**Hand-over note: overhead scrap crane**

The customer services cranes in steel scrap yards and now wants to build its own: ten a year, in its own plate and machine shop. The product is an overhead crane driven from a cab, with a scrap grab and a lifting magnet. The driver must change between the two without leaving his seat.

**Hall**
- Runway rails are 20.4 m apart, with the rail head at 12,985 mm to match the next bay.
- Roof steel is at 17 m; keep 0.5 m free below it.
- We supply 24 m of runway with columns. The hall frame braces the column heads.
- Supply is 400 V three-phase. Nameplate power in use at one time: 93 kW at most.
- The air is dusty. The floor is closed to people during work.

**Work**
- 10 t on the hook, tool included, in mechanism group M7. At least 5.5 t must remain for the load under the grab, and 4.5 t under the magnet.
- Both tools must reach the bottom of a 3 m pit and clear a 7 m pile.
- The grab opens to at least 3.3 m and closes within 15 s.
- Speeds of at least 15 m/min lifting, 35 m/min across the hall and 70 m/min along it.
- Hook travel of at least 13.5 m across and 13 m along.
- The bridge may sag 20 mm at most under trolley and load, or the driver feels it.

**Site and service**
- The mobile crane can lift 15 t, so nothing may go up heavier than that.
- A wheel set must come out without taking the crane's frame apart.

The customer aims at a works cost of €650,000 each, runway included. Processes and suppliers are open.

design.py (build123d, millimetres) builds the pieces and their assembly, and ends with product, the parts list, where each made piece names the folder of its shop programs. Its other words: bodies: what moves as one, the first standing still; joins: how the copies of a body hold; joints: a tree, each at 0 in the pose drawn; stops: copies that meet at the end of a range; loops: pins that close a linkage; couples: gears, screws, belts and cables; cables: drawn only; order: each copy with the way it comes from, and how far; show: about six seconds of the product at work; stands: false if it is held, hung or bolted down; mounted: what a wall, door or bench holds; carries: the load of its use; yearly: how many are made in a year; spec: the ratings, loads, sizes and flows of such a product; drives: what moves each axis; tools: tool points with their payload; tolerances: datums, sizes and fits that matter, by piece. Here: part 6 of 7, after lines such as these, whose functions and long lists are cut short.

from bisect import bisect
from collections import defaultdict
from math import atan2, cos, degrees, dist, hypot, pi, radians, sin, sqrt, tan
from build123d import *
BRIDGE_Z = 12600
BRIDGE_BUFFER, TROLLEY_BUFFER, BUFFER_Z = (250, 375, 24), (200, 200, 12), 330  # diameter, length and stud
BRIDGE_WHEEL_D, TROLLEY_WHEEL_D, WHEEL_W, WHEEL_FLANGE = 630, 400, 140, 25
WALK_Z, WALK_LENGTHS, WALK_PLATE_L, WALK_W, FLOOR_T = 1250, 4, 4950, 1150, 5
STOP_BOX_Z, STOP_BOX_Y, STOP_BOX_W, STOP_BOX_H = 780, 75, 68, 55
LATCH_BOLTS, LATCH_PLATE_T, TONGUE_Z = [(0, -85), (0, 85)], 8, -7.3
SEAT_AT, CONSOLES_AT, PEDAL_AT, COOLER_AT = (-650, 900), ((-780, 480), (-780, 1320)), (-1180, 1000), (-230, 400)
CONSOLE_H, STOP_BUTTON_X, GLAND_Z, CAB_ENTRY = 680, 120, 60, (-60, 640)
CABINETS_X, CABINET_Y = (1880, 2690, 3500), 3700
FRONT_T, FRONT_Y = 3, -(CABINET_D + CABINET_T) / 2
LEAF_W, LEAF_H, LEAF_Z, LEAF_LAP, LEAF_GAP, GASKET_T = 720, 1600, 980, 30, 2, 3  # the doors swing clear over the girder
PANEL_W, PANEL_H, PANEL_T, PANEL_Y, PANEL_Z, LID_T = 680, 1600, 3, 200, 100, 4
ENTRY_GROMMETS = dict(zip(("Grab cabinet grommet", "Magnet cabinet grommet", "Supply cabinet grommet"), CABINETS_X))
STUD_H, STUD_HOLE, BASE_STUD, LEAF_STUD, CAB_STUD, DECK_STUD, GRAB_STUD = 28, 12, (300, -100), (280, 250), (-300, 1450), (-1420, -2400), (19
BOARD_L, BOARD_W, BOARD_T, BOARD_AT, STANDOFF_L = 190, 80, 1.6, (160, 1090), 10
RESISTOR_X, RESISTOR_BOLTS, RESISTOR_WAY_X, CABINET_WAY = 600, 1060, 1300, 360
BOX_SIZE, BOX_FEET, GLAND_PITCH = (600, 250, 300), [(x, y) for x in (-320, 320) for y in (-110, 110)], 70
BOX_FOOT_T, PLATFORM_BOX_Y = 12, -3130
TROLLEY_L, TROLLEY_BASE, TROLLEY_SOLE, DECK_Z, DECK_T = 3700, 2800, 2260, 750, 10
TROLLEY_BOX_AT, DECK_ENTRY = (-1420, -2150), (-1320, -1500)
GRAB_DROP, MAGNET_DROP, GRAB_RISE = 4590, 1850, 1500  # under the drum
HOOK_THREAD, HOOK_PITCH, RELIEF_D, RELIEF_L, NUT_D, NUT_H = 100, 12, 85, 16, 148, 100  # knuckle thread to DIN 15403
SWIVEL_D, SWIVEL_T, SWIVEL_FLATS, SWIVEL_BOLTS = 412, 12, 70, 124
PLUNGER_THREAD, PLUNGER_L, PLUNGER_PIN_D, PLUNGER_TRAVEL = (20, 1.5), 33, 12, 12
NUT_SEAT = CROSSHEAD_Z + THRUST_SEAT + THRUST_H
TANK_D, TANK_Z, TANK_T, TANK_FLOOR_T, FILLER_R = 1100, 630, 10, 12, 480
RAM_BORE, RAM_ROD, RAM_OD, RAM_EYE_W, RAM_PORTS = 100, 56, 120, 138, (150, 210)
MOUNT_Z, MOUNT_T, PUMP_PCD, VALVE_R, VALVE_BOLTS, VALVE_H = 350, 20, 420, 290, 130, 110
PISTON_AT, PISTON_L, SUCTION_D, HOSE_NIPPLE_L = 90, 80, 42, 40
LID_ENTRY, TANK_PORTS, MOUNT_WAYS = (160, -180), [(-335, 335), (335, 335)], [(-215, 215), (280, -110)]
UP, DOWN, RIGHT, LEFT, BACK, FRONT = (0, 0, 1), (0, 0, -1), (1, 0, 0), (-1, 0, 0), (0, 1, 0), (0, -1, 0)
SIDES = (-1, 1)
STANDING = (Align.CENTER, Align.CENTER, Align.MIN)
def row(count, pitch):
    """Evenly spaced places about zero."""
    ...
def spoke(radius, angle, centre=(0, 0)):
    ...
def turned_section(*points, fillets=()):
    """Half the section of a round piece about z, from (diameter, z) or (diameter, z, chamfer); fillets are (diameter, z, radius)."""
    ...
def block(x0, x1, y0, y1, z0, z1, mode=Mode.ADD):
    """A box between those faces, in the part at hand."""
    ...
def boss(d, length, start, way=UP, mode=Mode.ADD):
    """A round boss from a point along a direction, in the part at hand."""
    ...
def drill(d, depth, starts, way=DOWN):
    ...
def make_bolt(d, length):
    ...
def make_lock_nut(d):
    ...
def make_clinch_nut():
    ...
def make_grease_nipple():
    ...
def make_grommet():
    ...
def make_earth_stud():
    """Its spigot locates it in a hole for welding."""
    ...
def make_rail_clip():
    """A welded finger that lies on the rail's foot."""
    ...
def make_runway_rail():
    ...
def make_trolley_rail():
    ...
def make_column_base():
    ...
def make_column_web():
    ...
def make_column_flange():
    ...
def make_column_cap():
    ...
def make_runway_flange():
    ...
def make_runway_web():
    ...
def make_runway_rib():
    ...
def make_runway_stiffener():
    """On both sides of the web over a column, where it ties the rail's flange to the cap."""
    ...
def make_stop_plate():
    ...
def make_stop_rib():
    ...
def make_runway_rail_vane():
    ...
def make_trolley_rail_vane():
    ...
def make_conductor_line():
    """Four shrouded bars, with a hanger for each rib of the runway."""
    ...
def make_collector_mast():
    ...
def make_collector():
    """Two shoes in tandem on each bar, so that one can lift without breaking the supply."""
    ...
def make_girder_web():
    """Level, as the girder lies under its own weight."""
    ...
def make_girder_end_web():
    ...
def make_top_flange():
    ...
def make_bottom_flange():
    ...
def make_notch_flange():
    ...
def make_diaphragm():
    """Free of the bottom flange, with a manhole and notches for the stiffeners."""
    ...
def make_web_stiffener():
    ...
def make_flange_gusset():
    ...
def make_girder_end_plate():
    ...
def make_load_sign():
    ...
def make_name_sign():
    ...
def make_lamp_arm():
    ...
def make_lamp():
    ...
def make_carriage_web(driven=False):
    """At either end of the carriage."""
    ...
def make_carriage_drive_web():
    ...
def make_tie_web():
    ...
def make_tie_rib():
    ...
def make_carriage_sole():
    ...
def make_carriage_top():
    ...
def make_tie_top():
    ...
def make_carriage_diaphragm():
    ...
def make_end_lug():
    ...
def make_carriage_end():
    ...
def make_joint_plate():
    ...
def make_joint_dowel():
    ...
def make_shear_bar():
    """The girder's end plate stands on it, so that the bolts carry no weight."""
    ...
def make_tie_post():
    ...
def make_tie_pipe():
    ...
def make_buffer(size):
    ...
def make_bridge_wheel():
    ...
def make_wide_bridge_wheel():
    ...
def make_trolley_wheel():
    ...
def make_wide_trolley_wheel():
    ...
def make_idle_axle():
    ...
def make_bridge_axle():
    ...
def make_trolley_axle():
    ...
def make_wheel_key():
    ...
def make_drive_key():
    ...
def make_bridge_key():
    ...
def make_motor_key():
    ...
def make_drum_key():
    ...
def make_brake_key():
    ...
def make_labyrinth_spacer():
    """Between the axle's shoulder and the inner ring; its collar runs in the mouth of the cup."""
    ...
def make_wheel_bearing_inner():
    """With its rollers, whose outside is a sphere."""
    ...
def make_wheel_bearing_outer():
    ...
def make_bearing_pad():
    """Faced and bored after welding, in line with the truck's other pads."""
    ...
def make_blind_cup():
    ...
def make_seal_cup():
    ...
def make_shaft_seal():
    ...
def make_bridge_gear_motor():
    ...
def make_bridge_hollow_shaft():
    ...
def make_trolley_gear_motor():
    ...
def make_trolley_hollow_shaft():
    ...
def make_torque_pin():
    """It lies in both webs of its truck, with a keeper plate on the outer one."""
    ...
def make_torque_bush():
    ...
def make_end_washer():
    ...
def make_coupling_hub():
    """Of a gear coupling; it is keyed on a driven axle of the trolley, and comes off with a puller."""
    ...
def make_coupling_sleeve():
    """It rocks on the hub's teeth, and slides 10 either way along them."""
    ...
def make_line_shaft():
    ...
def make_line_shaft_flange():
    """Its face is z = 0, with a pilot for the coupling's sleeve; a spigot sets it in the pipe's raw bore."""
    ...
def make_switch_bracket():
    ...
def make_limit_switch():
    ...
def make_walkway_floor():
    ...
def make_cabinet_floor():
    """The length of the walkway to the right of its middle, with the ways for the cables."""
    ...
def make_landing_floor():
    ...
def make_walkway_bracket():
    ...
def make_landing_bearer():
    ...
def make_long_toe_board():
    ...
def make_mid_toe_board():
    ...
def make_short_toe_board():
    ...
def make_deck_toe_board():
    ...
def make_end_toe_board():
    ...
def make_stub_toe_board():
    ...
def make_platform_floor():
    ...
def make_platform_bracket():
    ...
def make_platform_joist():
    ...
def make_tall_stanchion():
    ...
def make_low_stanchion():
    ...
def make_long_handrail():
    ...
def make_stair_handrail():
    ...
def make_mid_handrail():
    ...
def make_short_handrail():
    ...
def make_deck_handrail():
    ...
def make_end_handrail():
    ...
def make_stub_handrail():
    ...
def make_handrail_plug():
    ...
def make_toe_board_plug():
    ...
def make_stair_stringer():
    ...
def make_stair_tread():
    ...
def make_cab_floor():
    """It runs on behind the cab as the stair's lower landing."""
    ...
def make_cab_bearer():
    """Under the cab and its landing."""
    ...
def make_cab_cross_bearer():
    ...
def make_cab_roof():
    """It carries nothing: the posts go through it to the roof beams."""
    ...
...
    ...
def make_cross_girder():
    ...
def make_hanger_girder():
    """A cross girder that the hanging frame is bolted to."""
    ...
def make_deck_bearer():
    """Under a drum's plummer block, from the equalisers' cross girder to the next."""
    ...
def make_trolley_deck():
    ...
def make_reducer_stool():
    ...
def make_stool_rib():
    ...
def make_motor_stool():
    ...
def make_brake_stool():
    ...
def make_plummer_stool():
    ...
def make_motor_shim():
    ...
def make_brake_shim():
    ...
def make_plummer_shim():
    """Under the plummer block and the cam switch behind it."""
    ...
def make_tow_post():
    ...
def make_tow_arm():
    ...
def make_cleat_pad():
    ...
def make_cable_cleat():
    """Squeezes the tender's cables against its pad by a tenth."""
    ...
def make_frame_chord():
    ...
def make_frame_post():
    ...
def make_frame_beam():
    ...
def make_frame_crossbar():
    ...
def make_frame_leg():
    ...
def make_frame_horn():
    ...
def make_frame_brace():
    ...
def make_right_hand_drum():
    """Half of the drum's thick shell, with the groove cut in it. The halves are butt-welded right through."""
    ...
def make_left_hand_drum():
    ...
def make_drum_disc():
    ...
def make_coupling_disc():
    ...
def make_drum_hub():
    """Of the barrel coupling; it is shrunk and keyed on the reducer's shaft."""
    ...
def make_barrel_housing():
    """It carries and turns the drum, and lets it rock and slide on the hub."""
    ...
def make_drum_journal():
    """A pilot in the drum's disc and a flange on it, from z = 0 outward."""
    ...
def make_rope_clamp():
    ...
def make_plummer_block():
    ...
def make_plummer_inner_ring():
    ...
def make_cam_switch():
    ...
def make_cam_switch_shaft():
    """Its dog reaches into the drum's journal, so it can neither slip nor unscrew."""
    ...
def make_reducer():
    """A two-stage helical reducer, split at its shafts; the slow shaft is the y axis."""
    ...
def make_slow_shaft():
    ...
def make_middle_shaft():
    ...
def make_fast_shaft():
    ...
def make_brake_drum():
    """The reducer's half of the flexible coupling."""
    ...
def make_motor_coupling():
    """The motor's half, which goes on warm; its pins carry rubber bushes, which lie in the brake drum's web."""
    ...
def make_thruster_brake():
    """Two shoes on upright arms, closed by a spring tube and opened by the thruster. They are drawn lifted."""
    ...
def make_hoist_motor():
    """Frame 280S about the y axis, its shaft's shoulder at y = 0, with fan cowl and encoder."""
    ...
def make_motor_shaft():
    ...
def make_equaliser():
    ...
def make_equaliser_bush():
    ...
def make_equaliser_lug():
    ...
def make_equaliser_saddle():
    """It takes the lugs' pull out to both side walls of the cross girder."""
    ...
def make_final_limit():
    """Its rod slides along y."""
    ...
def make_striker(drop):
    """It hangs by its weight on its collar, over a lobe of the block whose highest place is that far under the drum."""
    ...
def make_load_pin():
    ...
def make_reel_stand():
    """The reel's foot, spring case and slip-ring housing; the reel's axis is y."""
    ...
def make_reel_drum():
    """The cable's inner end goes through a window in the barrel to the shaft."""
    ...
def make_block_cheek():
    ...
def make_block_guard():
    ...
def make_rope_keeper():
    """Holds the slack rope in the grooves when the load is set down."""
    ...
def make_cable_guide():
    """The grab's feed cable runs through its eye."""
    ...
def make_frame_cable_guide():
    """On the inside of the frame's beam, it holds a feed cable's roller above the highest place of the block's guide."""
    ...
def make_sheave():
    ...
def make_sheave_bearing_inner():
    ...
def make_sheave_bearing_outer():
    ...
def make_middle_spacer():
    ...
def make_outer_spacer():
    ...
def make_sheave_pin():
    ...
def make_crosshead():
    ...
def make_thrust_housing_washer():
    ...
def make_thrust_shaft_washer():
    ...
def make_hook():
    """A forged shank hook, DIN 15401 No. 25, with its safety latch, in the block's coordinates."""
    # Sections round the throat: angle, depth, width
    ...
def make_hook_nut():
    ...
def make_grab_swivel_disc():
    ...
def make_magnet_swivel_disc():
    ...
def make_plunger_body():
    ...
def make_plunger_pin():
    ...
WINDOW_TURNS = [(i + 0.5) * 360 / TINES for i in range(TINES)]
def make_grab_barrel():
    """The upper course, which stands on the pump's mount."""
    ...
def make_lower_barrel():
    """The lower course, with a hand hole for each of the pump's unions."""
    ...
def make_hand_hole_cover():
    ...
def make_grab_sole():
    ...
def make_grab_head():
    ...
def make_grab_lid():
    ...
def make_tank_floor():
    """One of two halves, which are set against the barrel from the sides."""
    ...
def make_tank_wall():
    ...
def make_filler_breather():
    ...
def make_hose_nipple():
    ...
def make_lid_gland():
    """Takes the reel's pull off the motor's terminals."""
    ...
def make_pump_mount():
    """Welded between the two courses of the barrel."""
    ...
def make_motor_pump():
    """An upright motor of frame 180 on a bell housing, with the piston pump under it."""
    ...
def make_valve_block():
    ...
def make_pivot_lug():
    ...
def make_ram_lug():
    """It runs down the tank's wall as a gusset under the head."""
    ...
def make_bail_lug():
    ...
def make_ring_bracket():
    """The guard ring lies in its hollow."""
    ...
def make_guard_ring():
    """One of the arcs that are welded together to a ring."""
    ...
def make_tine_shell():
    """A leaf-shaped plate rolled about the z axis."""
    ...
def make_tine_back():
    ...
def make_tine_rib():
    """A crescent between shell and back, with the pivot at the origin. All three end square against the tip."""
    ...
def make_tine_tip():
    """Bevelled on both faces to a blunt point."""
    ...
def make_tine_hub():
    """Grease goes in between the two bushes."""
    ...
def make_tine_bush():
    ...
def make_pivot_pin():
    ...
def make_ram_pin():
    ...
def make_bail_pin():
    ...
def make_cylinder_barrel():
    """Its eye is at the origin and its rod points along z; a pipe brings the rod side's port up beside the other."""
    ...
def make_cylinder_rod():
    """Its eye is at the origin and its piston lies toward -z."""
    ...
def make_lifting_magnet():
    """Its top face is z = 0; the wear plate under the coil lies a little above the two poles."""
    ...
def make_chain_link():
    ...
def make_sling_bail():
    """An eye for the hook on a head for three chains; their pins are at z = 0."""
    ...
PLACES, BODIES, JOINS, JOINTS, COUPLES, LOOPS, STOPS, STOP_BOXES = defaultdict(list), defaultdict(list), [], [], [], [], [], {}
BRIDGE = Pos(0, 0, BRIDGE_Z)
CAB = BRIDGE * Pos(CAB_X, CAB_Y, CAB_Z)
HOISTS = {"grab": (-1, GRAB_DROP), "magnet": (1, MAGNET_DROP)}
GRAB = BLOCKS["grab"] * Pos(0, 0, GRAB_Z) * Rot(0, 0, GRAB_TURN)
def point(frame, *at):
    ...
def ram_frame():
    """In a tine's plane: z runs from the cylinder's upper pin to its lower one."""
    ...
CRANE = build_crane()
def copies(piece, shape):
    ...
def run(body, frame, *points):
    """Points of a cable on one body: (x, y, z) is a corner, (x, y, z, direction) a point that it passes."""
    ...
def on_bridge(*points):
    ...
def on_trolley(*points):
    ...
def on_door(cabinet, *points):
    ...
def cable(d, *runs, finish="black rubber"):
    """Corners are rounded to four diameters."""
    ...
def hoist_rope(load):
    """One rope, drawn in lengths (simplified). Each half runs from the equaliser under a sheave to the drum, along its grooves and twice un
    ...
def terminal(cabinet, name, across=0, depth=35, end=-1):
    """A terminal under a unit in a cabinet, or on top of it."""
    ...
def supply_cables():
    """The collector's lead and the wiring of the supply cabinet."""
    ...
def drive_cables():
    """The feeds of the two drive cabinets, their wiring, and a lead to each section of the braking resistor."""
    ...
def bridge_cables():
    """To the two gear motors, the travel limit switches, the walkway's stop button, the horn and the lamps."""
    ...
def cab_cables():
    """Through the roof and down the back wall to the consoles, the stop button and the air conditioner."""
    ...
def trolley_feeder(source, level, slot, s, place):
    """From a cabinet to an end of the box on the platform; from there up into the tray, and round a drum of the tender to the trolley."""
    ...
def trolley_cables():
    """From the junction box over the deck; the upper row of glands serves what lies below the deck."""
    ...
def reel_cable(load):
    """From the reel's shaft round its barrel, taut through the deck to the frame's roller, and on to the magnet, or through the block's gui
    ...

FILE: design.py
def grab_hoses():
    """Tank, pump, valve block and back; and two hoses from the valve block through a window to each cylinder."""
    def round_about(*points):
        return run("grab hook", GRAB, *[(*spoke(radius, angle), z) for radius, angle, z in points])

    at, valve, hoses = lambda *points: run("grab hook", GRAB, *points), WINDOW_TURNS[0], []
    for i, window in enumerate(WINDOW_TURNS):
        turn = (window - valve + 90) % 360 - 90
        for port, lift in zip(RAM_PORTS, (30, 0)):
            radius, z, s = 290 if i == 1 else 265, MOUNT_Z + 40 + lift, 1 if turn > 0 else -1
            inside = [(radius, valve + a, z) for a in range(int(turn) - 20 * s, 17 * s, -26 * s)] + [(radius, valve + s * degrees(atan2(85, sqrt(radius ** 2 - 85 ** 2))), z)] if turn else [(VALVE_R + 45, valve - 8, z)]
            outside = run(f"cylinder {i + 1}", GRAB * Rot(0, 0, window - valve) * ram_frame(), (0, 90, port, BACK))
            hoses.append(cable(20, outside, round_about((720, window - 20, 500 + lift), (500, window - 8, 480 + lift), (370, window - 8, z + 30), *inside)))
    (suction, back), (intake, outlet) = TANK_PORTS, MOUNT_WAYS
    mouth = TANK_Z + TANK_FLOOR_T - HOSE_NIPPLE_L
    return hoses + [cable(SUCTION_D, at((*suction, mouth, DOWN), (*spoke(390, WINDOW_TURNS[1]), 475, (*spoke(-2.5, WINDOW_TURNS[1]), -1)), (*intake, MOUNT_Z, DOWN), (*intake, 250, DOWN), (-85, 60, 60, (1, -1.2, 0)))),
                    cable(24, at((85, -30, 60), (*outlet, 60), (*outlet, 600), (*spoke(VALVE_R + 25, valve - 12), 600), (*spoke(VALVE_R + 25, valve - 12), MOUNT_Z + VALVE_H))),
                    cable(28, at((*spoke(VALVE_R + 45, valve), MOUNT_Z + 70, (*spoke(1, valve), 0)), (*back, mouth, UP))),
                    cable(8, round_about((260, valve - 90, 720), (330, valve - 90, 720), (330, valve - 40, 720), (VALVE_R, valve, 720), (VALVE_R, valve, MOUNT_Z + VALVE_H + 50)))]


def earth_wires():
    """From the earth core of each incoming cable to a stud, and from each cabinet's stud to its door."""
    wires, (x, y), up = [], BASE_STUD, LEAF_STUD[1]
    for cabinet, incomer in enumerate(("Drive breaker", "Drive breaker", "Isolator")):
        inside = lambda *points: run("bridge", BRIDGE * Pos(CABINETS_X[cabinet], CABINET_Y, WALK_Z + LID_T), *points)
        core = terminal(cabinet, incomer, -40, 12)
        wires += [on_bridge(core, (*core[:2], WALK_Z + 100), (CABINETS_X[cabinet] + x, core[1], WALK_Z + 100)) + inside((x, y, 100), (x, y, STUD_H)),
                  inside((x, y - 8, 12), (x, y - 70, 12), (LEAF_STUD[0], y - 70, up)) + on_door(cabinet, (LEAF_STUD[0], FRONT_Y - FRONT_T - LEAF_GAP + STUD_H, up))]
    desk, box = CONSOLES_AT[1], spoke(260, WINDOW_TURNS[-1] - 8)
    wires += [run("bridge", CAB, (desk[0] + 290, desk[1] + 90, 100), (*CAB_STUD, 100), (*CAB_STUD, STUD_H)),
              on_trolley((DECK_STUD[0], TROLLEY_BOX_AT[1] - BOX_SIZE[1] / 2, DECK_Z + 90), (*DECK_STUD, DECK_Z + 90), (*DECK_STUD, DECK_Z + STUD_H)),
              run("grab hook", GRAB, (*box, 680), (*GRAB_STUD, 680), (*GRAB_STUD, MOUNT_Z + STUD_H))]
    return [cable(8, wire, finish="green plastic") for wire in wires]


def all_cables():
    feeders = [((0, "Hoist inverter", 0), 500, (-110, -50)), ((0, "Trolley inverter", -80), 850, (30, -40)), ((1, "Hoist inverter", 0), 500, (-110, -50)),
               ((0, "Grab starter", -40), 250, (100, -80)), ((2, "Terminal strip", -60), 700, (-30, -60)), ((1, "Magnet rectifier", -40), 250, (130, -90))]
    return [*hoist_rope("grab"), *hoist_rope("magnet"), *map(reel_cable, HOISTS), *supply_cables(), *drive_cables(), *bridge_cables(), *cab_cables(),
            *[c for i, feeder in enumerate(feeders) for c in trolley_feeder(*feeder, SIDES[i // 3], i % 3)], *trolley_cables(), *grab_hoses(), *earth_wires()]


CABLES = all_cables()


def make_entry_grommet(name):
    """Closes a cabinet's floor, and grips each cable that comes up through it."""
    centre = Vector(ENTRY_GROMMETS[name], CABINET_Y, BRIDGE_Z + WALK_Z)
    with BuildPart() as part:
        revolve(turned_section((0, -10), (CABINET_WAY + 1, -10, 1), (CABINET_WAY + 1, 0), (CABINET_WAY + 30, 0), (CABINET_WAY + 30, 15), (0, 15)), Axis.Z)
        for lead in CABLES:
            way = [Vector(at) - centre for _, at, _ in lead["through"]]
            drill(lead["d"] - 1, 25, [(a.X, a.Y, 15) for a, b in zip(way, way[1:]) if a.Z * b.Z < 0 and hypot(a.X, a.Y) < CABINET_WAY / 2])
    return part.part


def make_junction_box(name):
    """Its lid is free on top; each cable comes in through a gland in a side."""
    length, width, height = BOX_SIZE
    with BuildPart() as part:
        Box(length, width, height - 25, align=STANDING)
        block(-length / 2 - 4, length / 2 + 4, -width / 2 - 4, width / 2 + 4, height - 25, height)
        with Locations(*BOX_FEET):
            Box(44, 30, BOX_FOOT_T, align=STANDING)
        drill(11, BOX_FOOT_T, [(*p, 0) for p in BOX_FEET], UP)
        for lead, end in ((lead, end) for lead in CABLES for end in (0, -1)):
            x, y, z = point(PLACES[name][0].inverse(), *lead["through"][end][1])
            if abs(x) <= length / 2 and abs(y) <= width / 2 and 0 < z < height:
                way = (x, 0, 0) if abs(x) == length / 2 else (0, y, 0)
                boss(1.4 * lead["d"] + 8, 0.5 * lead["d"] + 8, (x, y, z), way)
                drill(lead["d"], 0.5 * lead["d"] + 8, [(x, y, z)], way)
    return part.part


if __name__ == "__main__":
    assembly = Compound(children=[
        *copies("Runway flange", make_runway_flange()),  # Runway flange
        *copies("Runway web", make_runway_web()),  # Runway web
        *copies("Runway rib", make_runway_rib()),  # Runway rib
        *copies("Runway stiffener", make_runway_stiffener()),  # Runway stiffener
        *copies("Runway rail", make_runway_rail()),  # Runway rail
        *copies("Runway rail clip", make_rail_clip()),  # Runway rail clip
        *copies("Runway rail stop", make_stop_plate()),  # Runway rail stop
        *copies("Runway rail stop rib", make_stop_rib()),  # Runway rail stop rib
        *copies("Column base", make_column_base()),  # Column base
        *copies("Column web", make_column_web()),  # Column web
        *copies("Column flange", make_column_flange()),  # Column flange
        *copies("Column cap", make_column_cap()),  # Column cap
        *copies("Runway rail vane", make_runway_rail_vane()),  # Runway rail vane
        *copies("Conductor line", make_conductor_line()),  # Conductor line
        *copies("Bolt M12x20", make_bolt(12, 20)),  # Bolt M12x20
        *copies("Carriage sole", make_carriage_sole()),  # Carriage sole
        *copies("Carriage drive web", make_carriage_drive_web()),  # Carriage drive web
        *copies("Tie web", make_tie_web()),  # Tie web
        *copies("Carriage web", make_carriage_web()),  # Carriage web
        *copies("Carriage diaphragm", make_carriage_diaphragm()),  # Carriage diaphragm
        *copies("Tie top", make_tie_top()),  # Tie top
        *copies("Carriage top", make_carriage_top()),  # Carriage top
        *copies("Tie rib", make_tie_rib()),  # Tie rib
        *copies("Joint plate", make_joint_plate()),  # Joint plate
        *copies("Shear bar", make_shear_bar()),  # Shear bar
        *copies("Bearing pad", make_bearing_pad()),  # Bearing pad
        *copies("End lug", make_end_lug()),  # End lug
        *copies("Tie post", make_tie_post()),  # Tie post
        *copies("Tie pipe", make_tie_pipe()),  # Tie pipe
        *copies("Wheel key", make_wheel_key()),  # Wheel key
        *copies("Idle axle", make_idle_axle()),  # Idle axle
        *copies("Wide bridge wheel", make_wide_bridge_wheel()),  # Wide bridge wheel
        *copies("Labyrinth spacer", make_labyrinth_spacer()),  # Labyrinth spacer
        *copies("Wheel bearing inner", make_wheel_bearing_inner()),  # Wheel bearing inner
        *copies("Wheel bearing outer", make_wheel_bearing_outer()),  # Wheel bearing outer
        *copies("Blind cup", make_blind_cup()),  # Blind cup
        *copies("Bolt M16x40", make_bolt(16, 40)),  # Bolt M16x40
        *copies("Grease nipple", make_grease_nipple()),  # Grease nipple
        *copies("Bridge axle", make_bridge_axle()),  # Bridge axle
        *copies("Seal cup", make_seal_cup()),  # Seal cup
        *copies("Shaft seal", make_shaft_seal()),  # Shaft seal
        *copies("Torque pin", make_torque_pin()),  # Torque pin
        *copies("Keeper plate", make_keeper_plate()),  # Keeper plate
        *copies("Bolt M12x25", make_bolt(12, 25)),  # Bolt M12x25
        *copies("Bridge key", make_bridge_key()),  # Bridge key
        *copies("Bridge gear motor", make_bridge_gear_motor()),  # Bridge gear motor
        *copies("Bridge hollow shaft", make_bridge_hollow_shaft()),  # Bridge hollow shaft
        *copies("Torque bush", make_torque_bush()),  # Torque bush
        *copies("End washer", make_end_washer()),  # End washer
        *copies("Bolt M20x40", make_bolt(20, 40)),  # Bolt M20x40
        *copies("Carriage end", make_carriage_end()),  # Carriage end
        *copies("Bridge buffer", make_buffer(BRIDGE_BUFFER)),  # Bridge buffer
        *copies("Bridge wheel", make_bridge_wheel()),  # Bridge wheel
        *copies("Switch bracket", make_switch_bracket()),  # Switch bracket
        *copies("Limit switch", make_limit_switch()),  # Limit switch
        *copies("Bolt M6x40", make_bolt(6, 40)),  # Bolt M6x40
        *copies("Top flange", make_top_flange()),  # Top flange
        *copies("Diaphragm", make_diaphragm()),  # Diaphragm
        *copies("Girder end web", make_girder_end_web()),  # Girder end web
        *copies("Girder web", make_girder_web()),  # Girder web
        *copies("Web stiffener", make_web_stiffener()),  # Web stiffener
        *copies("Notch flange", make_notch_flange()),  # Notch flange
        *copies("Bottom flange", make_bottom_flange()),  # Bottom flange
        *copies("Girder end plate", make_girder_end_plate()),  # Girder end plate
        *copies("Flange gusset", make_flange_gusset()),  # Flange gusset
        *copies("Trolley rail", make_trolley_rail()),  # Trolley rail
        *copies("Trolley rail clip", make_rail_clip()),  # Trolley rail clip
        *copies("Trolley rail stop", make_stop_plate()),  # Trolley rail stop
        *copies("Trolley rail stop rib", make_stop_rib()),  # Trolley rail stop rib
        *copies("Trolley rail vane", make_trolley_rail_vane()),  # Trolley rail vane
        *copies("Load sign", make_load_sign()),  # Load sign
        *copies("Name sign", make_name_sign()),  # Name sign
        *copies("Platform bracket", make_platform_bracket()),  # Platform bracket
        *copies("Platform joist", make_platform_joist()),  # Platform joist
        *copies("Platform floor", make_platform_floor()),  # Platform floor
        *copies("Platform junction box", make_junction_box("Platform junction box")),  # Platform junction box
        *copies("Bolt M10x30", make_bolt(10, 30)),  # Bolt M10x30
        *copies("Lock nut M10", make_lock_nut(10)),  # Lock nut M10
        *copies("Tall stanchion", make_tall_stanchion()),  # Tall stanchion
        *copies("Low stanchion", make_low_stanchion()),  # Low stanchion
        *copies("Stub toe board", make_stub_toe_board()),  # Stub toe board
        *copies("Toe board plug", make_toe_board_plug()),  # Toe board plug
        *copies("Stub handrail", make_stub_handrail()),  # Stub handrail
        *copies("Handrail plug", make_handrail_plug()),  # Handrail plug
        *copies("Mid toe board", make_mid_toe_board()),  # Mid toe board
        *copies("Mid handrail", make_mid_handrail()),  # Mid handrail
        *copies("Track post", make_track_post()),  # Track post
        *copies("Tender track", make_tender_track()),  # Tender track
        *copies("Cable tray", make_cable_tray()),  # Cable tray
        *copies("Cleat pad", make_cleat_pad()),  # Cleat pad
        *copies("Cable cleat", make_cable_cleat()),  # Cable cleat
        *copies("Bolt M10x55", make_bolt(10, 55)),  # Bolt M10x55
        *copies("Lamp arm", make_lamp_arm()),  # Lamp arm
        *copies("Lamp", make_lamp()),  # Lamp
        *copies("Bolt M12x30", make_bolt(12, 30)),  # Bolt M12x30
        *copies("Walkway floor", make_walkway_floor()),  # Walkway floor
        *copies("Cabinet floor", make_cabinet_floor()),  # Cabinet floor
        *copies("Walkway bracket", make_walkway_bracket()),  # Walkway bracket
        *copies("Landing floor", make_landing_floor()),  # Landing floor
        *copies("Landing bearer", make_landing_bearer()),  # Landing bearer
        *copies("Long toe board", make_long_toe_board()),  # Long toe board
        *copies("Long handrail", make_long_handrail()),  # Long handrail
        *copies("Stop box", make_stop_box()),  # Stop box
        *copies("Emergency stop", make_emergency_stop()),  # Emergency stop
        *copies("End toe board", make_end_toe_board()),  # End toe board
        *copies("End handrail", make_end_handrail()),  # End handrail
        *copies("Short toe board", make_short_toe_board()),  # Short toe board
        *copies("Short handrail", make_short_handrail()),  # Short handrail
        *copies("Outrigger", make_outrigger()),  # Outrigger
        *copies("Hanger plate", make_hanger_plate()),  # Hanger plate
        *copies("Collector mast", make_collector_mast()),  # Collector mast
        *copies("Warning horn", make_warning_horn()),  # Warning horn
        *copies("Bolt M24x45", make_bolt(24, 45)),  # Bolt M24x45
        *copies("Joint dowel", make_joint_dowel()),  # Joint dowel
        *copies("Collector", make_collector()),  # Collector
        *copies("Bolt M10x90", make_bolt(10, 90)),  # Bolt M10x90
        *copies("Cab floor", make_cab_floor()),  # Cab floor
        *copies("Cab bearer", make_cab_bearer()),  # Cab bearer
        *copies("Cab cross bearer", make_cab_cross_bearer()),  # Cab cross bearer
        *copies("Earth stud", make_earth_stud()),  # Earth stud
        *copies("Cab back post", make_cab_back_post()),  # Cab back post
        *copies("Cab front post", make_cab_front_post()),  # Cab front post
        *copies("Cab back wall", make_cab_back_wall()),  # Cab back wall
        *copies("Cab front wall", make_cab_front_wall()),  # Cab front wall
        *copies("Cab window wall", make_cab_window_wall()),  # Cab window wall
        *copies("Cab door wall", make_cab_door_wall()),  # Cab door wall
        *copies("Cab roof", make_cab_roof()),  # Cab roof
        *copies("Roof beam", make_roof_beam()),  # Roof beam
        *copies("Hinge pin half", make_hinge_pin_half()),  # Hinge pin half
        *copies("Door stop", make_door_stop()),  # Door stop
        *copies("Grommet", make_grommet()),  # Grommet
        *copies("Air conditioner", make_air_conditioner()),  # Air conditioner
        *copies("Bolt M10x20", make_bolt(10, 20)),  # Bolt M10x20
        *copies("Seat", make_seat()),  # Seat
        *copies("Console", make_console()),  # Console
        *copies("Brake pedal", make_brake_pedal()),  # Brake pedal
        *copies("Cab door", make_cab_door()),  # Cab door
        *copies("Hinge socket half", make_hinge_socket_half(-1)),  # Hinge socket half
        *copies("Small window frame", make_small_window_frame()),  # Small window frame
        *copies("Small pane", make_small_pane()),  # Small pane
        *copies("Latch plate", make_latch_plate()),  # Latch plate
        *copies("Latch handle", make_latch_handle()),  # Latch handle
        *copies("Bolt M6x20", make_bolt(6, 20)),  # Bolt M6x20
        *copies("Lock nut M6", make_lock_nut(6)),  # Lock nut M6
        *copies("Latch tongue", make_latch_tongue()),  # Latch tongue
        *copies("Bolt M6x12", make_bolt(6, 12)),  # Bolt M6x12
        *copies("Front window frame", make_front_window_frame()),  # Front window frame
        *copies("Front pane", make_front_pane()),  # Front pane
        *copies("Side window frame", make_side_window_frame()),  # Side window frame
        *copies("Side pane", make_side_pane()),  # Side pane
        *copies("Hanger shim", make_hanger_shim()),  # Hanger shim
        *copies("Bolt M16x65", make_bolt(16, 65)),  # Bolt M16x65
        *copies("Lock nut M16", make_lock_nut(16)),  # Lock nut M16
        *copies("Stair stringer", make_stair_stringer()),  # Stair stringer
        *copies("Stair tread", make_stair_tread()),  # Stair tread
        *copies("Stair handrail", make_stair_handrail()),  # Stair handrail
        *copies("Cabinet base", make_cabinet_base()),  # Cabinet base
        *copies("Grab cabinet grommet", make_entry_grommet("Grab cabinet grommet")),  # Grab cabinet grommet
        *copies("Cabinet shell", make_cabinet_shell()),  # Cabinet shell
        *copies("Drive panel", make_drive_panel()),  # Drive panel
        *copies("Clinch nut", make_clinch_nut()),  # Clinch nut
        *copies("Cabinet roof", make_cabinet_roof()),  # Cabinet roof
        *copies("Hoist inverter", make_switchgear("Hoist inverter")),  # Hoist inverter
        *copies("Trolley inverter", make_switchgear("Trolley inverter")),  # Trolley inverter
        *copies("Grab starter", make_switchgear("Grab starter")),  # Grab starter
        *copies("Drive breaker", make_switchgear("Drive breaker")),  # Drive breaker
        *copies("Cabinet front", make_cabinet_front()),  # Cabinet front
        *copies("Cabinet hinge pin half", make_hinge_pin_half()),  # Cabinet hinge pin half
        *copies("Cabinet door stop", make_door_stop()),  # Cabinet door stop
        *copies("Door gasket", make_door_gasket()),  # Door gasket
        *copies("Drive door", make_drive_door()),  # Drive door
        *copies("Door rib", make_door_rib()),  # Door rib
        *copies("Cabinet hinge socket half", make_hinge_socket_half(1)),  # Cabinet hinge socket half
        *copies("Filter fan", make_filter_fan()),  # Filter fan
        *copies("Cover screw", make_cover_screw()),  # Cover screw
        *copies("Outlet filter", make_outlet_filter()),  # Outlet filter
        *copies("Magnet cabinet grommet", make_entry_grommet("Magnet cabinet grommet")),  # Magnet cabinet grommet
        *copies("Bridge inverter", make_switchgear("Bridge inverter")),  # Bridge inverter
        *copies("Magnet rectifier", make_switchgear("Magnet rectifier")),  # Magnet rectifier
        *copies("Supply cabinet grommet", make_entry_grommet("Supply cabinet grommet")),  # Supply cabinet grommet
        *copies("Supply panel", make_supply_panel()),  # Supply panel
        *copies("Isolator", make_isolator()),  # Isolator
        *copies("Main contactor", make_switchgear("Main contactor")),  # Main contactor
        *copies("Magnet breaker", make_switchgear("Magnet breaker")),  # Magnet breaker
        *copies("Grab breaker", make_switchgear("Grab breaker")),  # Grab breaker
        *copies("Bridge breaker", make_switchgear("Bridge breaker")),  # Bridge breaker
        *copies("Safety relay", make_switchgear("Safety relay")),  # Safety relay
        *copies("Control supply", make_switchgear("Control supply")),  # Control supply
        *copies("Terminal strip", make_switchgear("Terminal strip")),  # Terminal strip
        *copies("Controller", make_switchgear("Controller")),  # Controller
        *copies("Standoff", make_standoff()),  # Standoff
        *copies("Signal board", make_signal_board()),  # Signal board
        *copies("Board screw", make_board_screw()),  # Board screw
        *copies("Supply door", make_supply_door()),  # Supply door
        *copies("Isolator handle", make_isolator_handle()),  # Isolator handle
        *copies("Braking resistor", make_braking_resistor()),  # Braking resistor
        *copies("Tender yoke", make_tender_yoke()),  # Tender yoke
        *copies("Tender tube", make_tender_tube()),  # Tender tube
        *copies("Cable rest", make_cable_rest()),  # Cable rest
        *copies("Tender fork", make_tender_fork()),  # Tender fork
        *copies("Tender hub", make_tender_hub()),  # Tender hub
        *copies("Tender wheel", make_tender_wheel()),  # Tender wheel
        *copies("Tender bush", make_tender_bush()),  # Tender bush
        *copies("Tender pin", make_tender_pin()),  # Tender pin
        *copies("Tender disc", make_tender_disc()),  # Tender disc
        *copies("Tender barrel", make_tender_barrel()),  # Tender barrel
        *copies("Cable roller", make_cable_roller()),  # Cable roller
        *copies("Roller bracket", make_roller_bracket()),  # Roller bracket
        *copies("Trolley deck", make_trolley_deck()),  # Trolley deck
        *copies("Cross girder", make_cross_girder()),  # Cross girder
        *copies("Hanger girder", make_hanger_girder()),  # Hanger girder
        *copies("Deck bearer", make_deck_bearer()),  # Deck bearer
        *copies("Trolley drive web", make_trolley_drive_web()),  # Trolley drive web
        *copies("Trolley diaphragm", make_trolley_diaphragm()),  # Trolley diaphragm
        *copies("Trolley sole", make_trolley_sole()),  # Trolley sole
        *copies("Trolley web", make_trolley_web()),  # Trolley web
        *copies("Plummer stool", make_plummer_stool()),  # Plummer stool
        *copies("Stool rib", make_stool_rib()),  # Stool rib
        *copies("Reducer stool", make_reducer_stool()),  # Reducer stool
        *copies("Motor stool", make_motor_stool()),  # Motor stool
        *copies("Brake stool", make_brake_stool()),  # Brake stool
        *copies("Tow post", make_tow_post()),  # Tow post
        *copies("Tow arm", make_tow_arm()),  # Tow arm
        *copies("Equaliser saddle", make_equaliser_saddle()),  # Equaliser saddle
        *copies("Equaliser lug", make_equaliser_lug()),  # Equaliser lug
        *copies("Equaliser", make_equaliser()),  # Equaliser
        *copies("Equaliser bush", make_equaliser_bush()),  # Equaliser bush
        *copies("Load pin", make_load_pin()),  # Load pin
        *copies("Grab final limit", make_final_limit()),  # Grab final limit
        *copies("Grab striker", make_striker(GRAB_DROP - GRAB_RISE)),  # Grab striker
        *copies("Magnet final limit", make_final_limit()),  # Magnet final limit
        *copies("Magnet striker", make_striker(MAGNET_DROP)),  # Magnet striker
        *copies("Trolley wheel", make_trolley_wheel()),  # Trolley wheel
        *copies("Trolley axle", make_trolley_axle()),  # Trolley axle
        *copies("Drive key", make_drive_key()),  # Drive key
        *copies("Trolley gear motor", make_trolley_gear_motor()),  # Trolley gear motor
        *copies("Trolley hollow shaft", make_trolley_hollow_shaft()),  # Trolley hollow shaft
        *copies("Coupling hub", make_coupling_hub()),  # Coupling hub
        *copies("Coupling sleeve", make_coupling_sleeve()),  # Coupling sleeve
        *copies("Trolley end", make_trolley_end()),  # Trolley end
        *copies("Buffer", make_buffer(TROLLEY_BUFFER)),  # Buffer
        *copies("Wide trolley wheel", make_wide_trolley_wheel()),  # Wide trolley wheel
        *copies("Line shaft", make_line_shaft()),  # Line shaft
        *copies("Line shaft flange", make_line_shaft_flange()),  # Line shaft flange
        *copies("Right hand drum", make_right_hand_drum()),  # Right hand drum
        *copies("Left hand drum", make_left_hand_drum()),  # Left hand drum
        *copies("Coupling disc", make_coupling_disc()),  # Coupling disc
        *copies("Drum disc", make_drum_disc()),  # Drum disc
        *copies("Drum journal", make_drum_journal()),  # Drum journal
        *copies("Bolt M20x55", make_bolt(20, 55)),  # Bolt M20x55
        *copies("Rope clamp", make_rope_clamp()),  # Rope clamp
        *copies("Bolt M16x50", make_bolt(16, 50)),  # Bolt M16x50
        *copies("Plummer block", make_plummer_block()),  # Plummer block
        *copies("Plummer inner ring", make_plummer_inner_ring()),  # Plummer inner ring
        *copies("Cam switch", make_cam_switch()),  # Cam switch
        *copies("Cam switch shaft", make_cam_switch_shaft()),  # Cam switch shaft
        *copies("Plummer shim", make_plummer_shim()),  # Plummer shim
        *copies("Motor shim", make_motor_shim()),  # Motor shim
        *copies("Brake shim", make_brake_shim()),  # Brake shim
        *copies("Thruster brake", make_thruster_brake()),  # Thruster brake
        *copies("Hoist motor", make_hoist_motor()),  # Hoist motor
        *copies("Motor shaft", make_motor_shaft()),  # Motor shaft
        *copies("Motor key", make_motor_key()),  # Motor key
        *copies("Motor coupling", make_motor_coupling()),  # Motor coupling
        *copies("Fast shaft", make_fast_shaft()),  # Fast shaft
        *copies("Slow shaft", make_slow_shaft()),  # Slow shaft
        *copies("Middle shaft", make_middle_shaft()),  # Middle shaft
        *copies("Reducer", make_reducer()),  # Reducer
        *copies("Drum key", make_drum_key()),  # Drum key
        *copies("Drum hub", make_drum_hub()),  # Drum hub
        *copies("Barrel housing", make_barrel_housing()),  # Barrel housing
        *copies("Brake key", make_brake_key()),  # Brake key
        *copies("Brake drum", make_brake_drum()),  # Brake drum
        *copies("Bolt M20x50", make_bolt(20, 50)),  # Bolt M20x50
        *copies("Reel stand", make_reel_stand()),  # Reel stand
        *copies("Reel drum", make_reel_drum()),  # Reel drum
        *copies("Bolt M12x45", make_bolt(12, 45)),  # Bolt M12x45
        *copies("Lock nut M12", make_lock_nut(12)),  # Lock nut M12
        *copies("Junction box", make_junction_box("Junction box")),  # Junction box
        *copies("Deck toe board", make_deck_toe_board()),  # Deck toe board
        *copies("Deck handrail", make_deck_handrail()),  # Deck handrail
        *copies("Frame beam", make_frame_beam()),  # Frame beam
        *copies("Frame crossbar", make_frame_crossbar()),  # Frame crossbar
        *copies("Frame post", make_frame_post()),  # Frame post
        *copies("Frame chord", make_frame_chord()),  # Frame chord
        *copies("Frame brace", make_frame_brace()),  # Frame brace
        *copies("Frame leg", make_frame_leg()),  # Frame leg
        *copies("Frame horn", make_frame_horn()),  # Frame horn
        *copies("Frame cable guide", make_frame_cable_guide()),  # Frame cable guide
        *copies("Grab block cheek", make_block_cheek()),  # Grab block cheek
        *copies("Grab block guard", make_block_guard()),  # Grab block guard
        *copies("Block cable guide", make_cable_guide()),  # Block cable guide
        *copies("Rope keeper", make_rope_keeper()),  # Rope keeper
        *copies("Crosshead", make_crosshead()),  # Crosshead
        *copies("Thrust housing washer", make_thrust_housing_washer()),  # Thrust housing washer
        *copies("Thrust shaft washer", make_thrust_shaft_washer()),  # Thrust shaft washer

        *copies("Hook", make_hook()),  # Hook
        *copies("Hook nut", make_hook_nut()),  # Hook nut
        *copies("Grab swivel disc", make_grab_swivel_disc()),  # Grab swivel disc
        *copies("Plunger body", make_plunger_body()),  # Plunger body
        *copies("Plunger pin", make_plunger_pin()),  # Plunger pin
        *copies("Sheave pin", make_sheave_pin()),  # Sheave pin
        *copies("Outer spacer", make_outer_spacer()),  # Outer spacer
        *copies("Sheave", make_sheave()),  # Sheave
        *copies("Sheave bearing outer", make_sheave_bearing_outer()),  # Sheave bearing outer
        *copies("Sheave bearing inner", make_sheave_bearing_inner()),  # Sheave bearing inner
        *copies("Middle spacer", make_middle_spacer()),  # Middle spacer
        *copies("Magnet block cheek", make_block_cheek()),  # Magnet block cheek
        *copies("Magnet block guard", make_block_guard()),  # Magnet block guard
        *copies("Magnet swivel disc", make_magnet_swivel_disc()),  # Magnet swivel disc
        *copies("Grab sole", make_grab_sole()),  # Grab sole
        *copies("Lower barrel", make_lower_barrel()),  # Lower barrel
        *copies("Pump mount", make_pump_mount()),  # Pump mount
        *copies("Grab barrel", make_grab_barrel()),  # Grab barrel
        *copies("Tank floor", make_tank_floor()),  # Tank floor
        *copies("Hose nipple", make_hose_nipple()),  # Hose nipple
        *copies("Tank wall", make_tank_wall()),  # Tank wall
        *copies("Grab head", make_grab_head()),  # Grab head
        *copies("Pivot lug", make_pivot_lug()),  # Pivot lug
        *copies("Ram lug", make_ram_lug()),  # Ram lug
        *copies("Ring bracket", make_ring_bracket()),  # Ring bracket
        *copies("Guard ring", make_guard_ring()),  # Guard ring
        *copies("Valve block", make_valve_block()),  # Valve block
        *copies("Bolt M10x130", make_bolt(10, 130)),  # Bolt M10x130
        *copies("Motor pump", make_motor_pump()),  # Motor pump
        *copies("Hand hole cover", make_hand_hole_cover()),  # Hand hole cover
        *copies("Filler breather", make_filler_breather()),  # Filler breather
        *copies("Grab lid", make_grab_lid()),  # Grab lid
        *copies("Bail lug", make_bail_lug()),  # Bail lug
        *copies("Lid gland", make_lid_gland()),  # Lid gland
        *copies("Bolt M24x60", make_bolt(24, 60)),  # Bolt M24x60
        *copies("Cylinder barrel", make_cylinder_barrel()),  # Cylinder barrel
        *copies("Cylinder rod", make_cylinder_rod()),  # Cylinder rod
        *copies("Ram pin", make_ram_pin()),  # Ram pin
        *copies("Tine shell", make_tine_shell()),  # Tine shell
        *copies("Tine rib", make_tine_rib()),  # Tine rib
        *copies("Tine hub", make_tine_hub()),  # Tine hub
        *copies("Tine back", make_tine_back()),  # Tine back
        *copies("Tine tip", make_tine_tip()),  # Tine tip
        *copies("Tine bush", make_tine_bush()),  # Tine bush
        *copies("Pivot pin", make_pivot_pin()),  # Pivot pin
        *copies("Bail pin", make_bail_pin()),  # Bail pin
        *copies("Sling bail", make_sling_bail()),  # Sling bail
        *copies("Lifting magnet", make_lifting_magnet()),  # Lifting magnet
        *copies("Chain link", make_chain_link()),  # Chain link
    ])


BLUE, NAVY, SKY, YELLOW = "#2f74d8 paint", "#24458f paint", "#3f9be8 paint", "#e8c020 paint"
GREY, DARK, CREAM = "#8a8a94 paint", "#33363d paint", "#d8d6cc paint"
S235, S355, DC01, C45, CRMO, BRONZE = "mild steel S235", "structural steel S355", "steel DC01", "steel C45", "alloy steel 42CrMo4", "phosphor bronze"


def made(material, finish, *names, folder=None):
    return {name: {"folder": folder or name.lower().replace(" ", "_"), "material": material, "finish": finish} for name in names}


def bought(what, finish, kg=None, material="steel", **more):
    return {"bought": what, "finish": finish, "material": material, **({"grams": 1000 * kg} if kg else {}), **more}


def thread(male, d, pitch, start, end, x=0):
    return {"male": male, "d": d, "pitch": pitch, "from": [x, 0, start], "to": [x, 0, end]}


BRIDGE_GEAR_MOTOR = "shaft-mounted helical gear motor 11 kW 400 V, 970 rpm, ratio 24, with spring-applied disc brake 110 N m"
TROLLEY_GEAR_MOTOR = "shaft-mounted helical gear motor 3.7 kW 400 V, 1450 rpm, ratio 45, with spring-applied disc brake 32 N m"
HOIST_MOTOR = "crane-duty foot motor 280S, 45 kW 400 V, 970 rpm, with encoder and overspeed switch"
REDUCER = "two-stage helical crane reducer, centres 750, ratio 40, 24 kN m"
REEL = "spring cable reel with four slip rings 100 A and three 16 A, for 18 m"
CYLINDER = "hydraulic cylinder 100/56 x 350, cross-tube ends for 50 mm pins, 250 bar"
PLUMMER = "plummer block SNL 218 with sealed roller bearing, bore 90"
COUPLING = "flexible pin-and-bush coupling 2000 N m with brake drum 315, bores 75 and 60"
LATCH = "quarter-turn door latch with stops and detents"
GEAR_COUPLING = "half gear coupling 6000 N m, bore 80, sliding 10 either way"
BARREL_COUPLING = "barrel drum coupling 30 kN m, flange 400, bore 130"
FINAL_LIMIT = "weight-operated final hoist limit switch 24 V, two positive-break contacts, with {} rod"
PLUNGER = "index plunger M20x1.5, pin 12, travel 12, no rest position"
CABLE_ROLLER = "flanged cable roller 60 x 200 on ball bearings, in its bracket"
HINGE, CABINET_HINGE = "weld-on lift-off hinge 120, left hand", "weld-on lift-off hinge 120, right hand"
CAM_SWITCH = "geared cam limit switch, four contacts"

PIECES = {
    **made(S355, GREY, "Column base", "Column web", "Column flange", "Column cap", "Runway flange", "Runway web", "Runway rib", "Runway stiffener", "Grab sole"),
    **made(S355, GREY, "Runway rail clip", folder="rail_clip"),
    **made(S355, BLUE, "Trolley rail clip", folder="rail_clip"),
    **made(S235, GREY, "Runway rail vane"),
    **made(S355, GREY, "Runway rail stop", folder="stop_plate"),
    **made(S355, BLUE, "Trolley rail stop", folder="stop_plate"),
    **made(S355, GREY, "Runway rail stop rib", folder="stop_rib"),
    **made(S355, BLUE, "Trolley rail stop rib", folder="stop_rib"),
    **made(S355, BLUE, "Girder web", "Girder end web", "Top flange", "Bottom flange", "Notch flange", "Diaphragm", "Web stiffener", "Flange gusset", "Girder end plate",
           "Carriage web", "Carriage drive web", "Tie web", "Tie rib", "Carriage sole", "Carriage top", "Tie top", "Carriage diaphragm", "Carriage end", "Joint plate",
           "Shear bar", "Bearing pad", "End lug", "Outrigger", "Hanger plate"),
    **made(S235, BLUE, "Trolley rail vane", "Switch bracket", "Collector mast", "Lamp arm", "Tie post", "Tie pipe", "End washer", "Walkway floor", "Walkway bracket",
           "Cabinet floor", "Landing floor", "Landing bearer", "Long toe board", "Mid toe board", "Short toe board", "Deck toe board", "End toe board", "Stub toe board",
           "Platform floor", "Platform bracket", "Platform joist", "Cab bearer", "Cab cross bearer", "Cable tray", "Stair stringer", "Stair tread", "Cab floor", "Cab roof", "Cab window wall",
           "Cab door wall", "Cab back wall", "Cab front wall", "Cab door", "Cab back post", "Cab front post", "Roof beam", "Door stop", "Track post", "Tender track"),
    **made(S235, BLUE, "Frame chord", "Frame post", "Frame beam", "Frame crossbar", "Frame leg", "Frame horn", "Frame brace", "Frame cable guide"),
    **made(S355, NAVY, "Trolley diaphragm"),
    **made(S235, YELLOW, "Block cable guide", folder="cable_guide"),
    **made(S235, NAVY, "Tender disc", "Tender wheel", "Tender barrel", "Tender hub", "Tender fork", "Tender yoke", "Tender tube", "Cable rest", "Tow post", "Tow arm", "Cleat pad",
           "Reducer stool", "Stool rib", "Motor stool", "Brake stool", "Plummer stool"),
    **made(S355, NAVY, "Trolley web", "Trolley drive web", "Trolley sole", "Trolley end", "Cross girder", "Hanger girder", "Trolley deck", "Deck bearer", "Equaliser lug", "Line shaft",
           "Line shaft flange", "Equaliser saddle", "Drum disc", "Coupling disc", "Right hand drum", "Left hand drum"),
    **made(S235, YELLOW, "Rope keeper", "Tall stanchion", "Low stanchion", "Long handrail", "Stair handrail", "Mid handrail", "Short handrail",
           "Deck handrail", "End handrail", "Stub handrail"),
    **made(S355, YELLOW, "Grab block cheek", folder="block_cheek"),
    **made(S355, NAVY, "Magnet block cheek", folder="block_cheek"),
    **made(S235, YELLOW, "Grab block guard", folder="block_guard"),
    **made(S235, NAVY, "Magnet block guard", folder="block_guard"),
    **made(S355, SKY, "Grab barrel", "Lower barrel", "Hand hole cover", "Grab head", "Grab lid", "Tank floor", "Tank wall", "Pump mount", "Pivot lug", "Ram lug", "Bail lug", "Ring bracket",
           "Guard ring", "Tine shell", "Tine back", "Tine rib", "Tine hub"),
    **made("wear steel 450 HB", SKY, "Tine tip"),
    **made(DC01, CREAM, "Load sign", "Name sign", "Cabinet shell", "Cabinet base", "Cabinet roof", "Cabinet front", "Supply door", "Drive door", "Supply panel", "Drive panel"),
    **made(S235, CREAM, "Door rib"),
    **made(S235, CREAM, "Cabinet door stop", folder="door_stop"),
    **made(S355, DARK, "Grab swivel disc", "Magnet swivel disc"),
    **made("aluminium 5052-H32", "aluminium", "Side window frame", "Front window frame", "Small window frame"),
    **made(CRMO, "steel", "Bridge wheel", "Trolley wheel", "Idle axle", "Bridge axle", "Trolley axle", "Crosshead", "Sheave pin", "Pivot pin", "Ram pin", "Bail pin", "Tender pin",
           "Wide bridge wheel", "Wide trolley wheel", "Torque pin"),
    **made(C45, BLUE, "Blind cup", "Seal cup"),
    **made(C45, "steel", "Labyrinth spacer", "Drum journal", "Equaliser", "Middle spacer", "Outer spacer"),
    **made("ductile iron", DARK, "Sheave"),
    **made(S235, "zinc steel", "Keeper plate", "Hanger shim", "Motor shim", "Brake shim", "Plummer shim"),
    **made(BRONZE, "bronze", "Tender bush", "Tine bush", "Equaliser bush"),
    **made("FR4", "green plastic", "Signal board"),
    **{name: {"bought": name.replace("Bolt", "ISO4017")} for name in PLACES if name.startswith("Bolt M")},
    **{name: {"bought": name.replace("Lock nut", "ISO7040")} for name in PLACES if name.startswith("Lock nut")},
    "Joint dowel": {"bought": "ISO2338 20x50"},
    "Clinch nut": {"bought": "CLINCH M6"},
    "Grease nipple": bought("grease nipple M6, DIN 71412 C, 90 degrees", "zinc steel", threads=[thread(True, 6, 1, 0, -5.5)]),
    "Grommet": bought("push-in rubber grommet for a 100 mm hole", "black rubber", material="rubber NBR"),
    "Handrail plug": bought("ribbed tube plug 34", "black rubber", material="rubber EPDM"),
    "Toe board plug": bought("ribbed tube plug 100 x 40", "black rubber", material="rubber EPDM"),
    **dict.fromkeys(ENTRY_GROMMETS, bought("cable entry grommet 360, pierced to grip each cable", "black rubber", material="rubber EPDM")),
    "Earth stud": bought("weld-on earth stud M8 with nut and cable lug", "zinc steel"),
    "Cable cleat": bought("lined cleat for six trailing cables of 30 mm", "zinc steel", 2),
    "Torque bush": bought("bonded rubber bush between steel sleeves, 40 x 60 x 64", "black rubber", 0.45),
    "Bridge key": bought("parallel key DIN 6885 A 22 x 14 x 200", "steel"),
    "Motor key": bought("parallel key DIN 6885 A 20 x 12 x 100", "steel"),
    "Drum key": bought("parallel key DIN 6885 A 32 x 18 x 160", "steel"),
    "Motor coupling": bought(COUPLING, "steel"),
    "Brake drum": bought(COUPLING, "steel"),
    "Board screw": {"bought": "ISO7045 M3x6"},
    "Cover screw": {"bought": "TAPPING 4.8x13"},
    "Standoff": bought("hexagon standoff M3 x 10, male and female", "brass", material="brass", threads=[thread(True, 3, 0.5, 0, -6), thread(False, 3, 0.5, STANDOFF_L, 3)]),
    "Runway rail": bought("flat-bottom rail 43 kg/m, cut to length", "steel"),
    "Trolley rail": bought("flat-bottom rail 43 kg/m, cut to length", "steel"),
    "Conductor line": bought("shrouded conductor line, four poles 400 V 250 A, with hangers", "#f08a4a plastic", 110, "PVC"),
    "Collector": bought("four-pole tandem current collector 250 A", DARK, 15),
    "Buffer": bought("cellular polyurethane crane buffer 200 x 200, stud M12", "black rubber", 4.5, "TPU", threads=[thread(True, 12, 1.75, 0, -35)]),
    "Bridge buffer": bought("cellular polyurethane crane buffer 250 x 375, stud M24", "black rubber", 12, "TPU", threads=[thread(True, 24, 3, 0, -35)]),
    "Lamp": bought("pendant crane lamp 200 V 150 W", CREAM, 6, "aluminium", threads=[thread(False, 12, 1.75, 0, -25)]),
    "Limit switch": bought("inductive proximity switch 24 V, range 20 mm, normally closed", "#f08a4a plastic", 0.3, "PBT"),
    "Wheel key": bought("parallel key DIN 6885 A 32 x 18 x 125", "steel"),
    "Drive key": bought("parallel key DIN 6885 A 22 x 14 x 90", "steel"),
    "Brake key": bought("parallel key DIN 6885 A 18 x 11 x 110", "steel"),
    "Wheel bearing inner": bought("spherical roller bearing 22218", "steel", 2.2),
    "Wheel bearing outer": bought("spherical roller bearing 22218", "steel", 1.2),
    "Sheave bearing inner": bought("sealed double-row roller bearing SL04 5018 PP", "steel", 1.7),
    "Sheave bearing outer": bought("sealed double-row roller bearing SL04 5018 PP", "steel", 2.1),
    "Thrust housing washer": bought("thrust ball bearing 51220", "steel", 1.1),
    "Thrust shaft washer": bought("thrust ball bearing 51220", "steel", 1.1),
    "Shaft seal": bought("radial shaft seal 85 x 110 x 12", "black rubber", 0.08, "rubber NBR"),
    "Bridge gear motor": bought(BRIDGE_GEAR_MOTOR, NAVY, 275),
    "Bridge hollow shaft": bought(BRIDGE_GEAR_MOTOR, "steel"),
    "Trolley gear motor": bought(TROLLEY_GEAR_MOTOR, NAVY, 122),
    "Trolley hollow shaft": bought(TROLLEY_GEAR_MOTOR, "steel"),
    "Hoist motor": bought(HOIST_MOTOR, NAVY, 525),
    "Motor shaft": bought(HOIST_MOTOR, "steel"),
    "Reducer": bought(REDUCER, NAVY),
    "Middle shaft": bought(REDUCER, "steel"),
    "Slow shaft": bought(REDUCER, "steel"),
    "Fast shaft": bought(REDUCER, "steel"),
    "Thruster brake": bought("shoe brake 315 DIN 15435, 1000 N m, spring-applied, with thruster 400 V", DARK, 95),
    "Plummer block": bought(PLUMMER, NAVY, 15),
    "Plummer inner ring": bought(PLUMMER, "steel", 3),
    "Cam switch": bought(CAM_SWITCH, YELLOW, 2.5, "aluminium"),
    "Cam switch shaft": bought(CAM_SWITCH, "steel", 0.4),
    "Grab final limit": bought(FINAL_LIMIT.format("long"), YELLOW, 2, "aluminium"),
    "Grab striker": bought(FINAL_LIMIT.format("long"), DARK),
    "Magnet final limit": bought(FINAL_LIMIT.format("short"), YELLOW, 2, "aluminium"),
    "Magnet striker": bought(FINAL_LIMIT.format("short"), DARK),
    "Drum hub": bought(BARREL_COUPLING, "steel"),
    "Barrel housing": bought(BARREL_COUPLING, "steel"),
    "Coupling hub": bought(GEAR_COUPLING, "steel"),
    "Coupling sleeve": bought(GEAR_COUPLING, "steel"),
    "Roller bracket": bought(CABLE_ROLLER, "zinc steel"),
    "Cable roller": bought(CABLE_ROLLER, "white plastic", material="PA6"),
    "Plunger body": bought(PLUNGER, "blackened steel", threads=[thread(True, *PLUNGER_THREAD, 0, -PLUNGER_L)]),
    "Plunger pin": bought(PLUNGER, "blackened steel"),
    "Rope clamp": bought("drum rope clamp for 18 mm rope", "zinc steel"),
    "Load pin": bought("load measuring pin 60 mm, 80 kN, 4-20 mA", "steel"),
    "Reel stand": bought(REEL, NAVY, 130),
    "Reel drum": bought(REEL, BLUE, 60),
    "Hook": bought("shank hook DIN 15401 No. 25, class P, for 10 t in group 4m (M7), with safety latch, proof tested", "blackened steel",
                   threads=[thread(True, HOOK_THREAD, HOOK_PITCH, NUT_SEAT + RELIEF_L, NUT_SEAT + NUT_H + SWIVEL_T)]),
    "Hook nut": bought("hook nut Rd 100 x 12, matched to its hook, tapped for its locking plate", "blackened steel",
                       threads=[thread(False, HOOK_THREAD, HOOK_PITCH, 0, NUT_H), *[thread(False, 10, 1.5, NUT_H, NUT_H - 22, x) for x in row(2, SWIVEL_BOLTS)]]),
    "Motor pump": bought("motor-pump set 18.5 kW 400 V, axial piston, 50 l/min at 200 bar", DARK, 210),
    "Valve block": bought("grab valve block: 4/3 solenoid valve, two relief valves, piloted check valves, return filter", "steel", 15),
    "Hose nipple": bought("weld-in hose nipple DN 32", "steel"),
    "Lid gland": bought("weld-in cable gland with strain relief, for 36 mm", "steel"),
    "Filler breather": bought("filler breather with air filter, M24", "zinc steel", 0.3, threads=[thread(True, 24, 3, 0, -25)]),
    "Cylinder barrel": bought(CYLINDER, SKY, 26),
    "Cylinder rod": bought(CYLINDER, "chrome", 18),
    "Lifting magnet": bought("scrap lifting magnet 1750, 220 V DC 19 kW", "#a09c9c paint", 4700),
    "Sling bail": bought("bail of a three-leg magnet chain sling", "steel"),
    "Chain link": bought("link of a lifting chain 22 mm, grade 8", "steel"),
    "Side pane": bought("laminated safety glass 6 mm, side window", "clear", material="glass"),
    "Front pane": bought("laminated safety glass 6 mm, front window", "clear", material="glass"),
    "Small pane": bought("laminated safety glass 6 mm, door and back window", "clear", material="glass"),
    "Hinge pin half": bought(HINGE, BLUE),
    "Cabinet hinge pin half": bought(CABINET_HINGE, CREAM),
    "Hinge socket half": bought(HINGE, BLUE),
    "Cabinet hinge socket half": bought(CABINET_HINGE, CREAM),
    "Door gasket": bought("self-adhesive foam strip 10 x 3", "black rubber", material="foam"),
    "Latch plate": bought(LATCH, "chrome"),
    "Latch handle": bought(LATCH, "chrome", threads=[thread(False, 6, 1, TONGUE_Z - 5, TONGUE_Z + 5)]),
    "Latch tongue": bought("tongue with inside lever for a quarter-turn latch", "chrome"),
    "Seat": bought("crane driver's seat on a pedestal", "black plastic", 32),
    "Console": bought("crane console with two master controllers and a horn button", CREAM, 35, threads=[thread(False, 22, 1.5, CONSOLE_H, CONSOLE_H - 15, STOP_BUTTON_X)]),  # for the button's ring nut
    "Emergency stop": bought("emergency stop button 22 mm, two break contacts", "red plastic", 0.08, "PA6", threads=[thread(True, 22, 1.5, 0, -35)]),
    "Stop box": bought("case for a 22 mm emergency stop button, IP65", "yellow plastic", 0.15, "PC",
                       threads=[{"male": False, "d": 22, "pitch": 1.5, "from": [0, STOP_BOX_Y, STOP_BOX_H], "to": [0, STOP_BOX_Y, STOP_BOX_H - 40]}]),
    "Warning horn": bought("electric signal horn 24 V 0.5 A, 110 dB(A), IP65", "grey plastic", 0.8, "ABS"),
    "Brake pedal": bought("travel brake foot switch", DARK, 3),
    "Air conditioner": bought("through-wall crane cab air conditioner 200 V 1.2 kW, with fresh-air filter", CREAM, 48),
    "Braking resistor": bought("braking resistor bank, three sections of 30 kW with thermal cut-outs, in a louvred case", "zinc steel", 190),
    "Junction box": bought("terminal box 600 x 250 x 300, IP65, with 24 glands", NAVY, 16),
    "Platform junction box": bought("terminal box 600 x 250 x 300, IP65, with 15 glands", NAVY, 16),
    "Isolator": bought("moulded-case circuit breaker and isolator 250 A, with extension shaft", "black plastic", 5.5, "PBT"),
    "Isolator handle": bought("door-coupling rotary handle, padlockable", "red plastic", 0.3, "PA6"),
    "Main contactor": bought("contactor 265 A, coil 24 V", "grey plastic", 7, "PBT"),
    "Control supply": bought("control transformer 400/200 V 3 kVA with 24 V 10 A supply, fused on all sides", "zinc steel", 28),
    "Controller": bought("programmable controller 24 V, 40 inputs, 24 outputs", "grey plastic", 1.2, "ABS"),
    "Safety relay": bought("two-channel safety relay 24 V", "yellow plastic", 0.3, "PBT"),
    "Hoist inverter": bought("vector inverter 55 kW 400 V 112 A with brake chopper, brake relay and a fused DC-link outlet", "dark grey plastic", 42),
    "Bridge inverter": bought("inverter 30 kW 400 V 60 A with brake chopper, brake relay and two overload relays", "dark grey plastic", 20),
    "Trolley inverter": bought("inverter 5.5 kW 400 V 15 A, DC-fed, with brake relay", "dark grey plastic", 8),
    "Grab starter": bought("motor starter 18.5 kW 400 V with circuit breaker, overload relay and valve relays", "grey plastic", 5),
    "Magnet rectifier": bought("thyristor magnet controller 220 V DC 100 A with its fuses", "grey plastic", 16),
    "Drive breaker": bought("moulded-case circuit breaker 160 A", "black plastic", 2, "PBT"),
    "Grab breaker": bought("moulded-case circuit breaker 50 A", "black plastic", 0.8, "PBT"),
    "Bridge breaker": bought("moulded-case circuit breaker 75 A", "black plastic", 0.8, "PBT"),
    "Magnet breaker": bought("moulded-case circuit breaker 80 A", "black plastic", 0.8, "PBT"),
    "Terminal strip": bought("terminal strip, 48 ways of 2.5 mm2", "grey plastic", 0.6, "PA6"),
    "Outlet filter": bought("outlet filter with louvres, cut-out 292 x 292", "grey plastic", 0.9, "ABS"),
    "Filter fan": bought("filter fan 200 V 70 W, 550 m3/h, cut-out 292 x 292", "grey plastic", 3.6, "ABS"),
}

BRIDGE_PULL = round(2 * 11000 * 0.94 / (970 / 24 / 60 * pi * BRIDGE_WHEEL_D / 1000), -2)  # N
TROLLEY_PULL = round(3700 * 0.94 / (1450 / 45 / 60 * pi * TROLLEY_WHEEL_D / 1000), -2)  # N
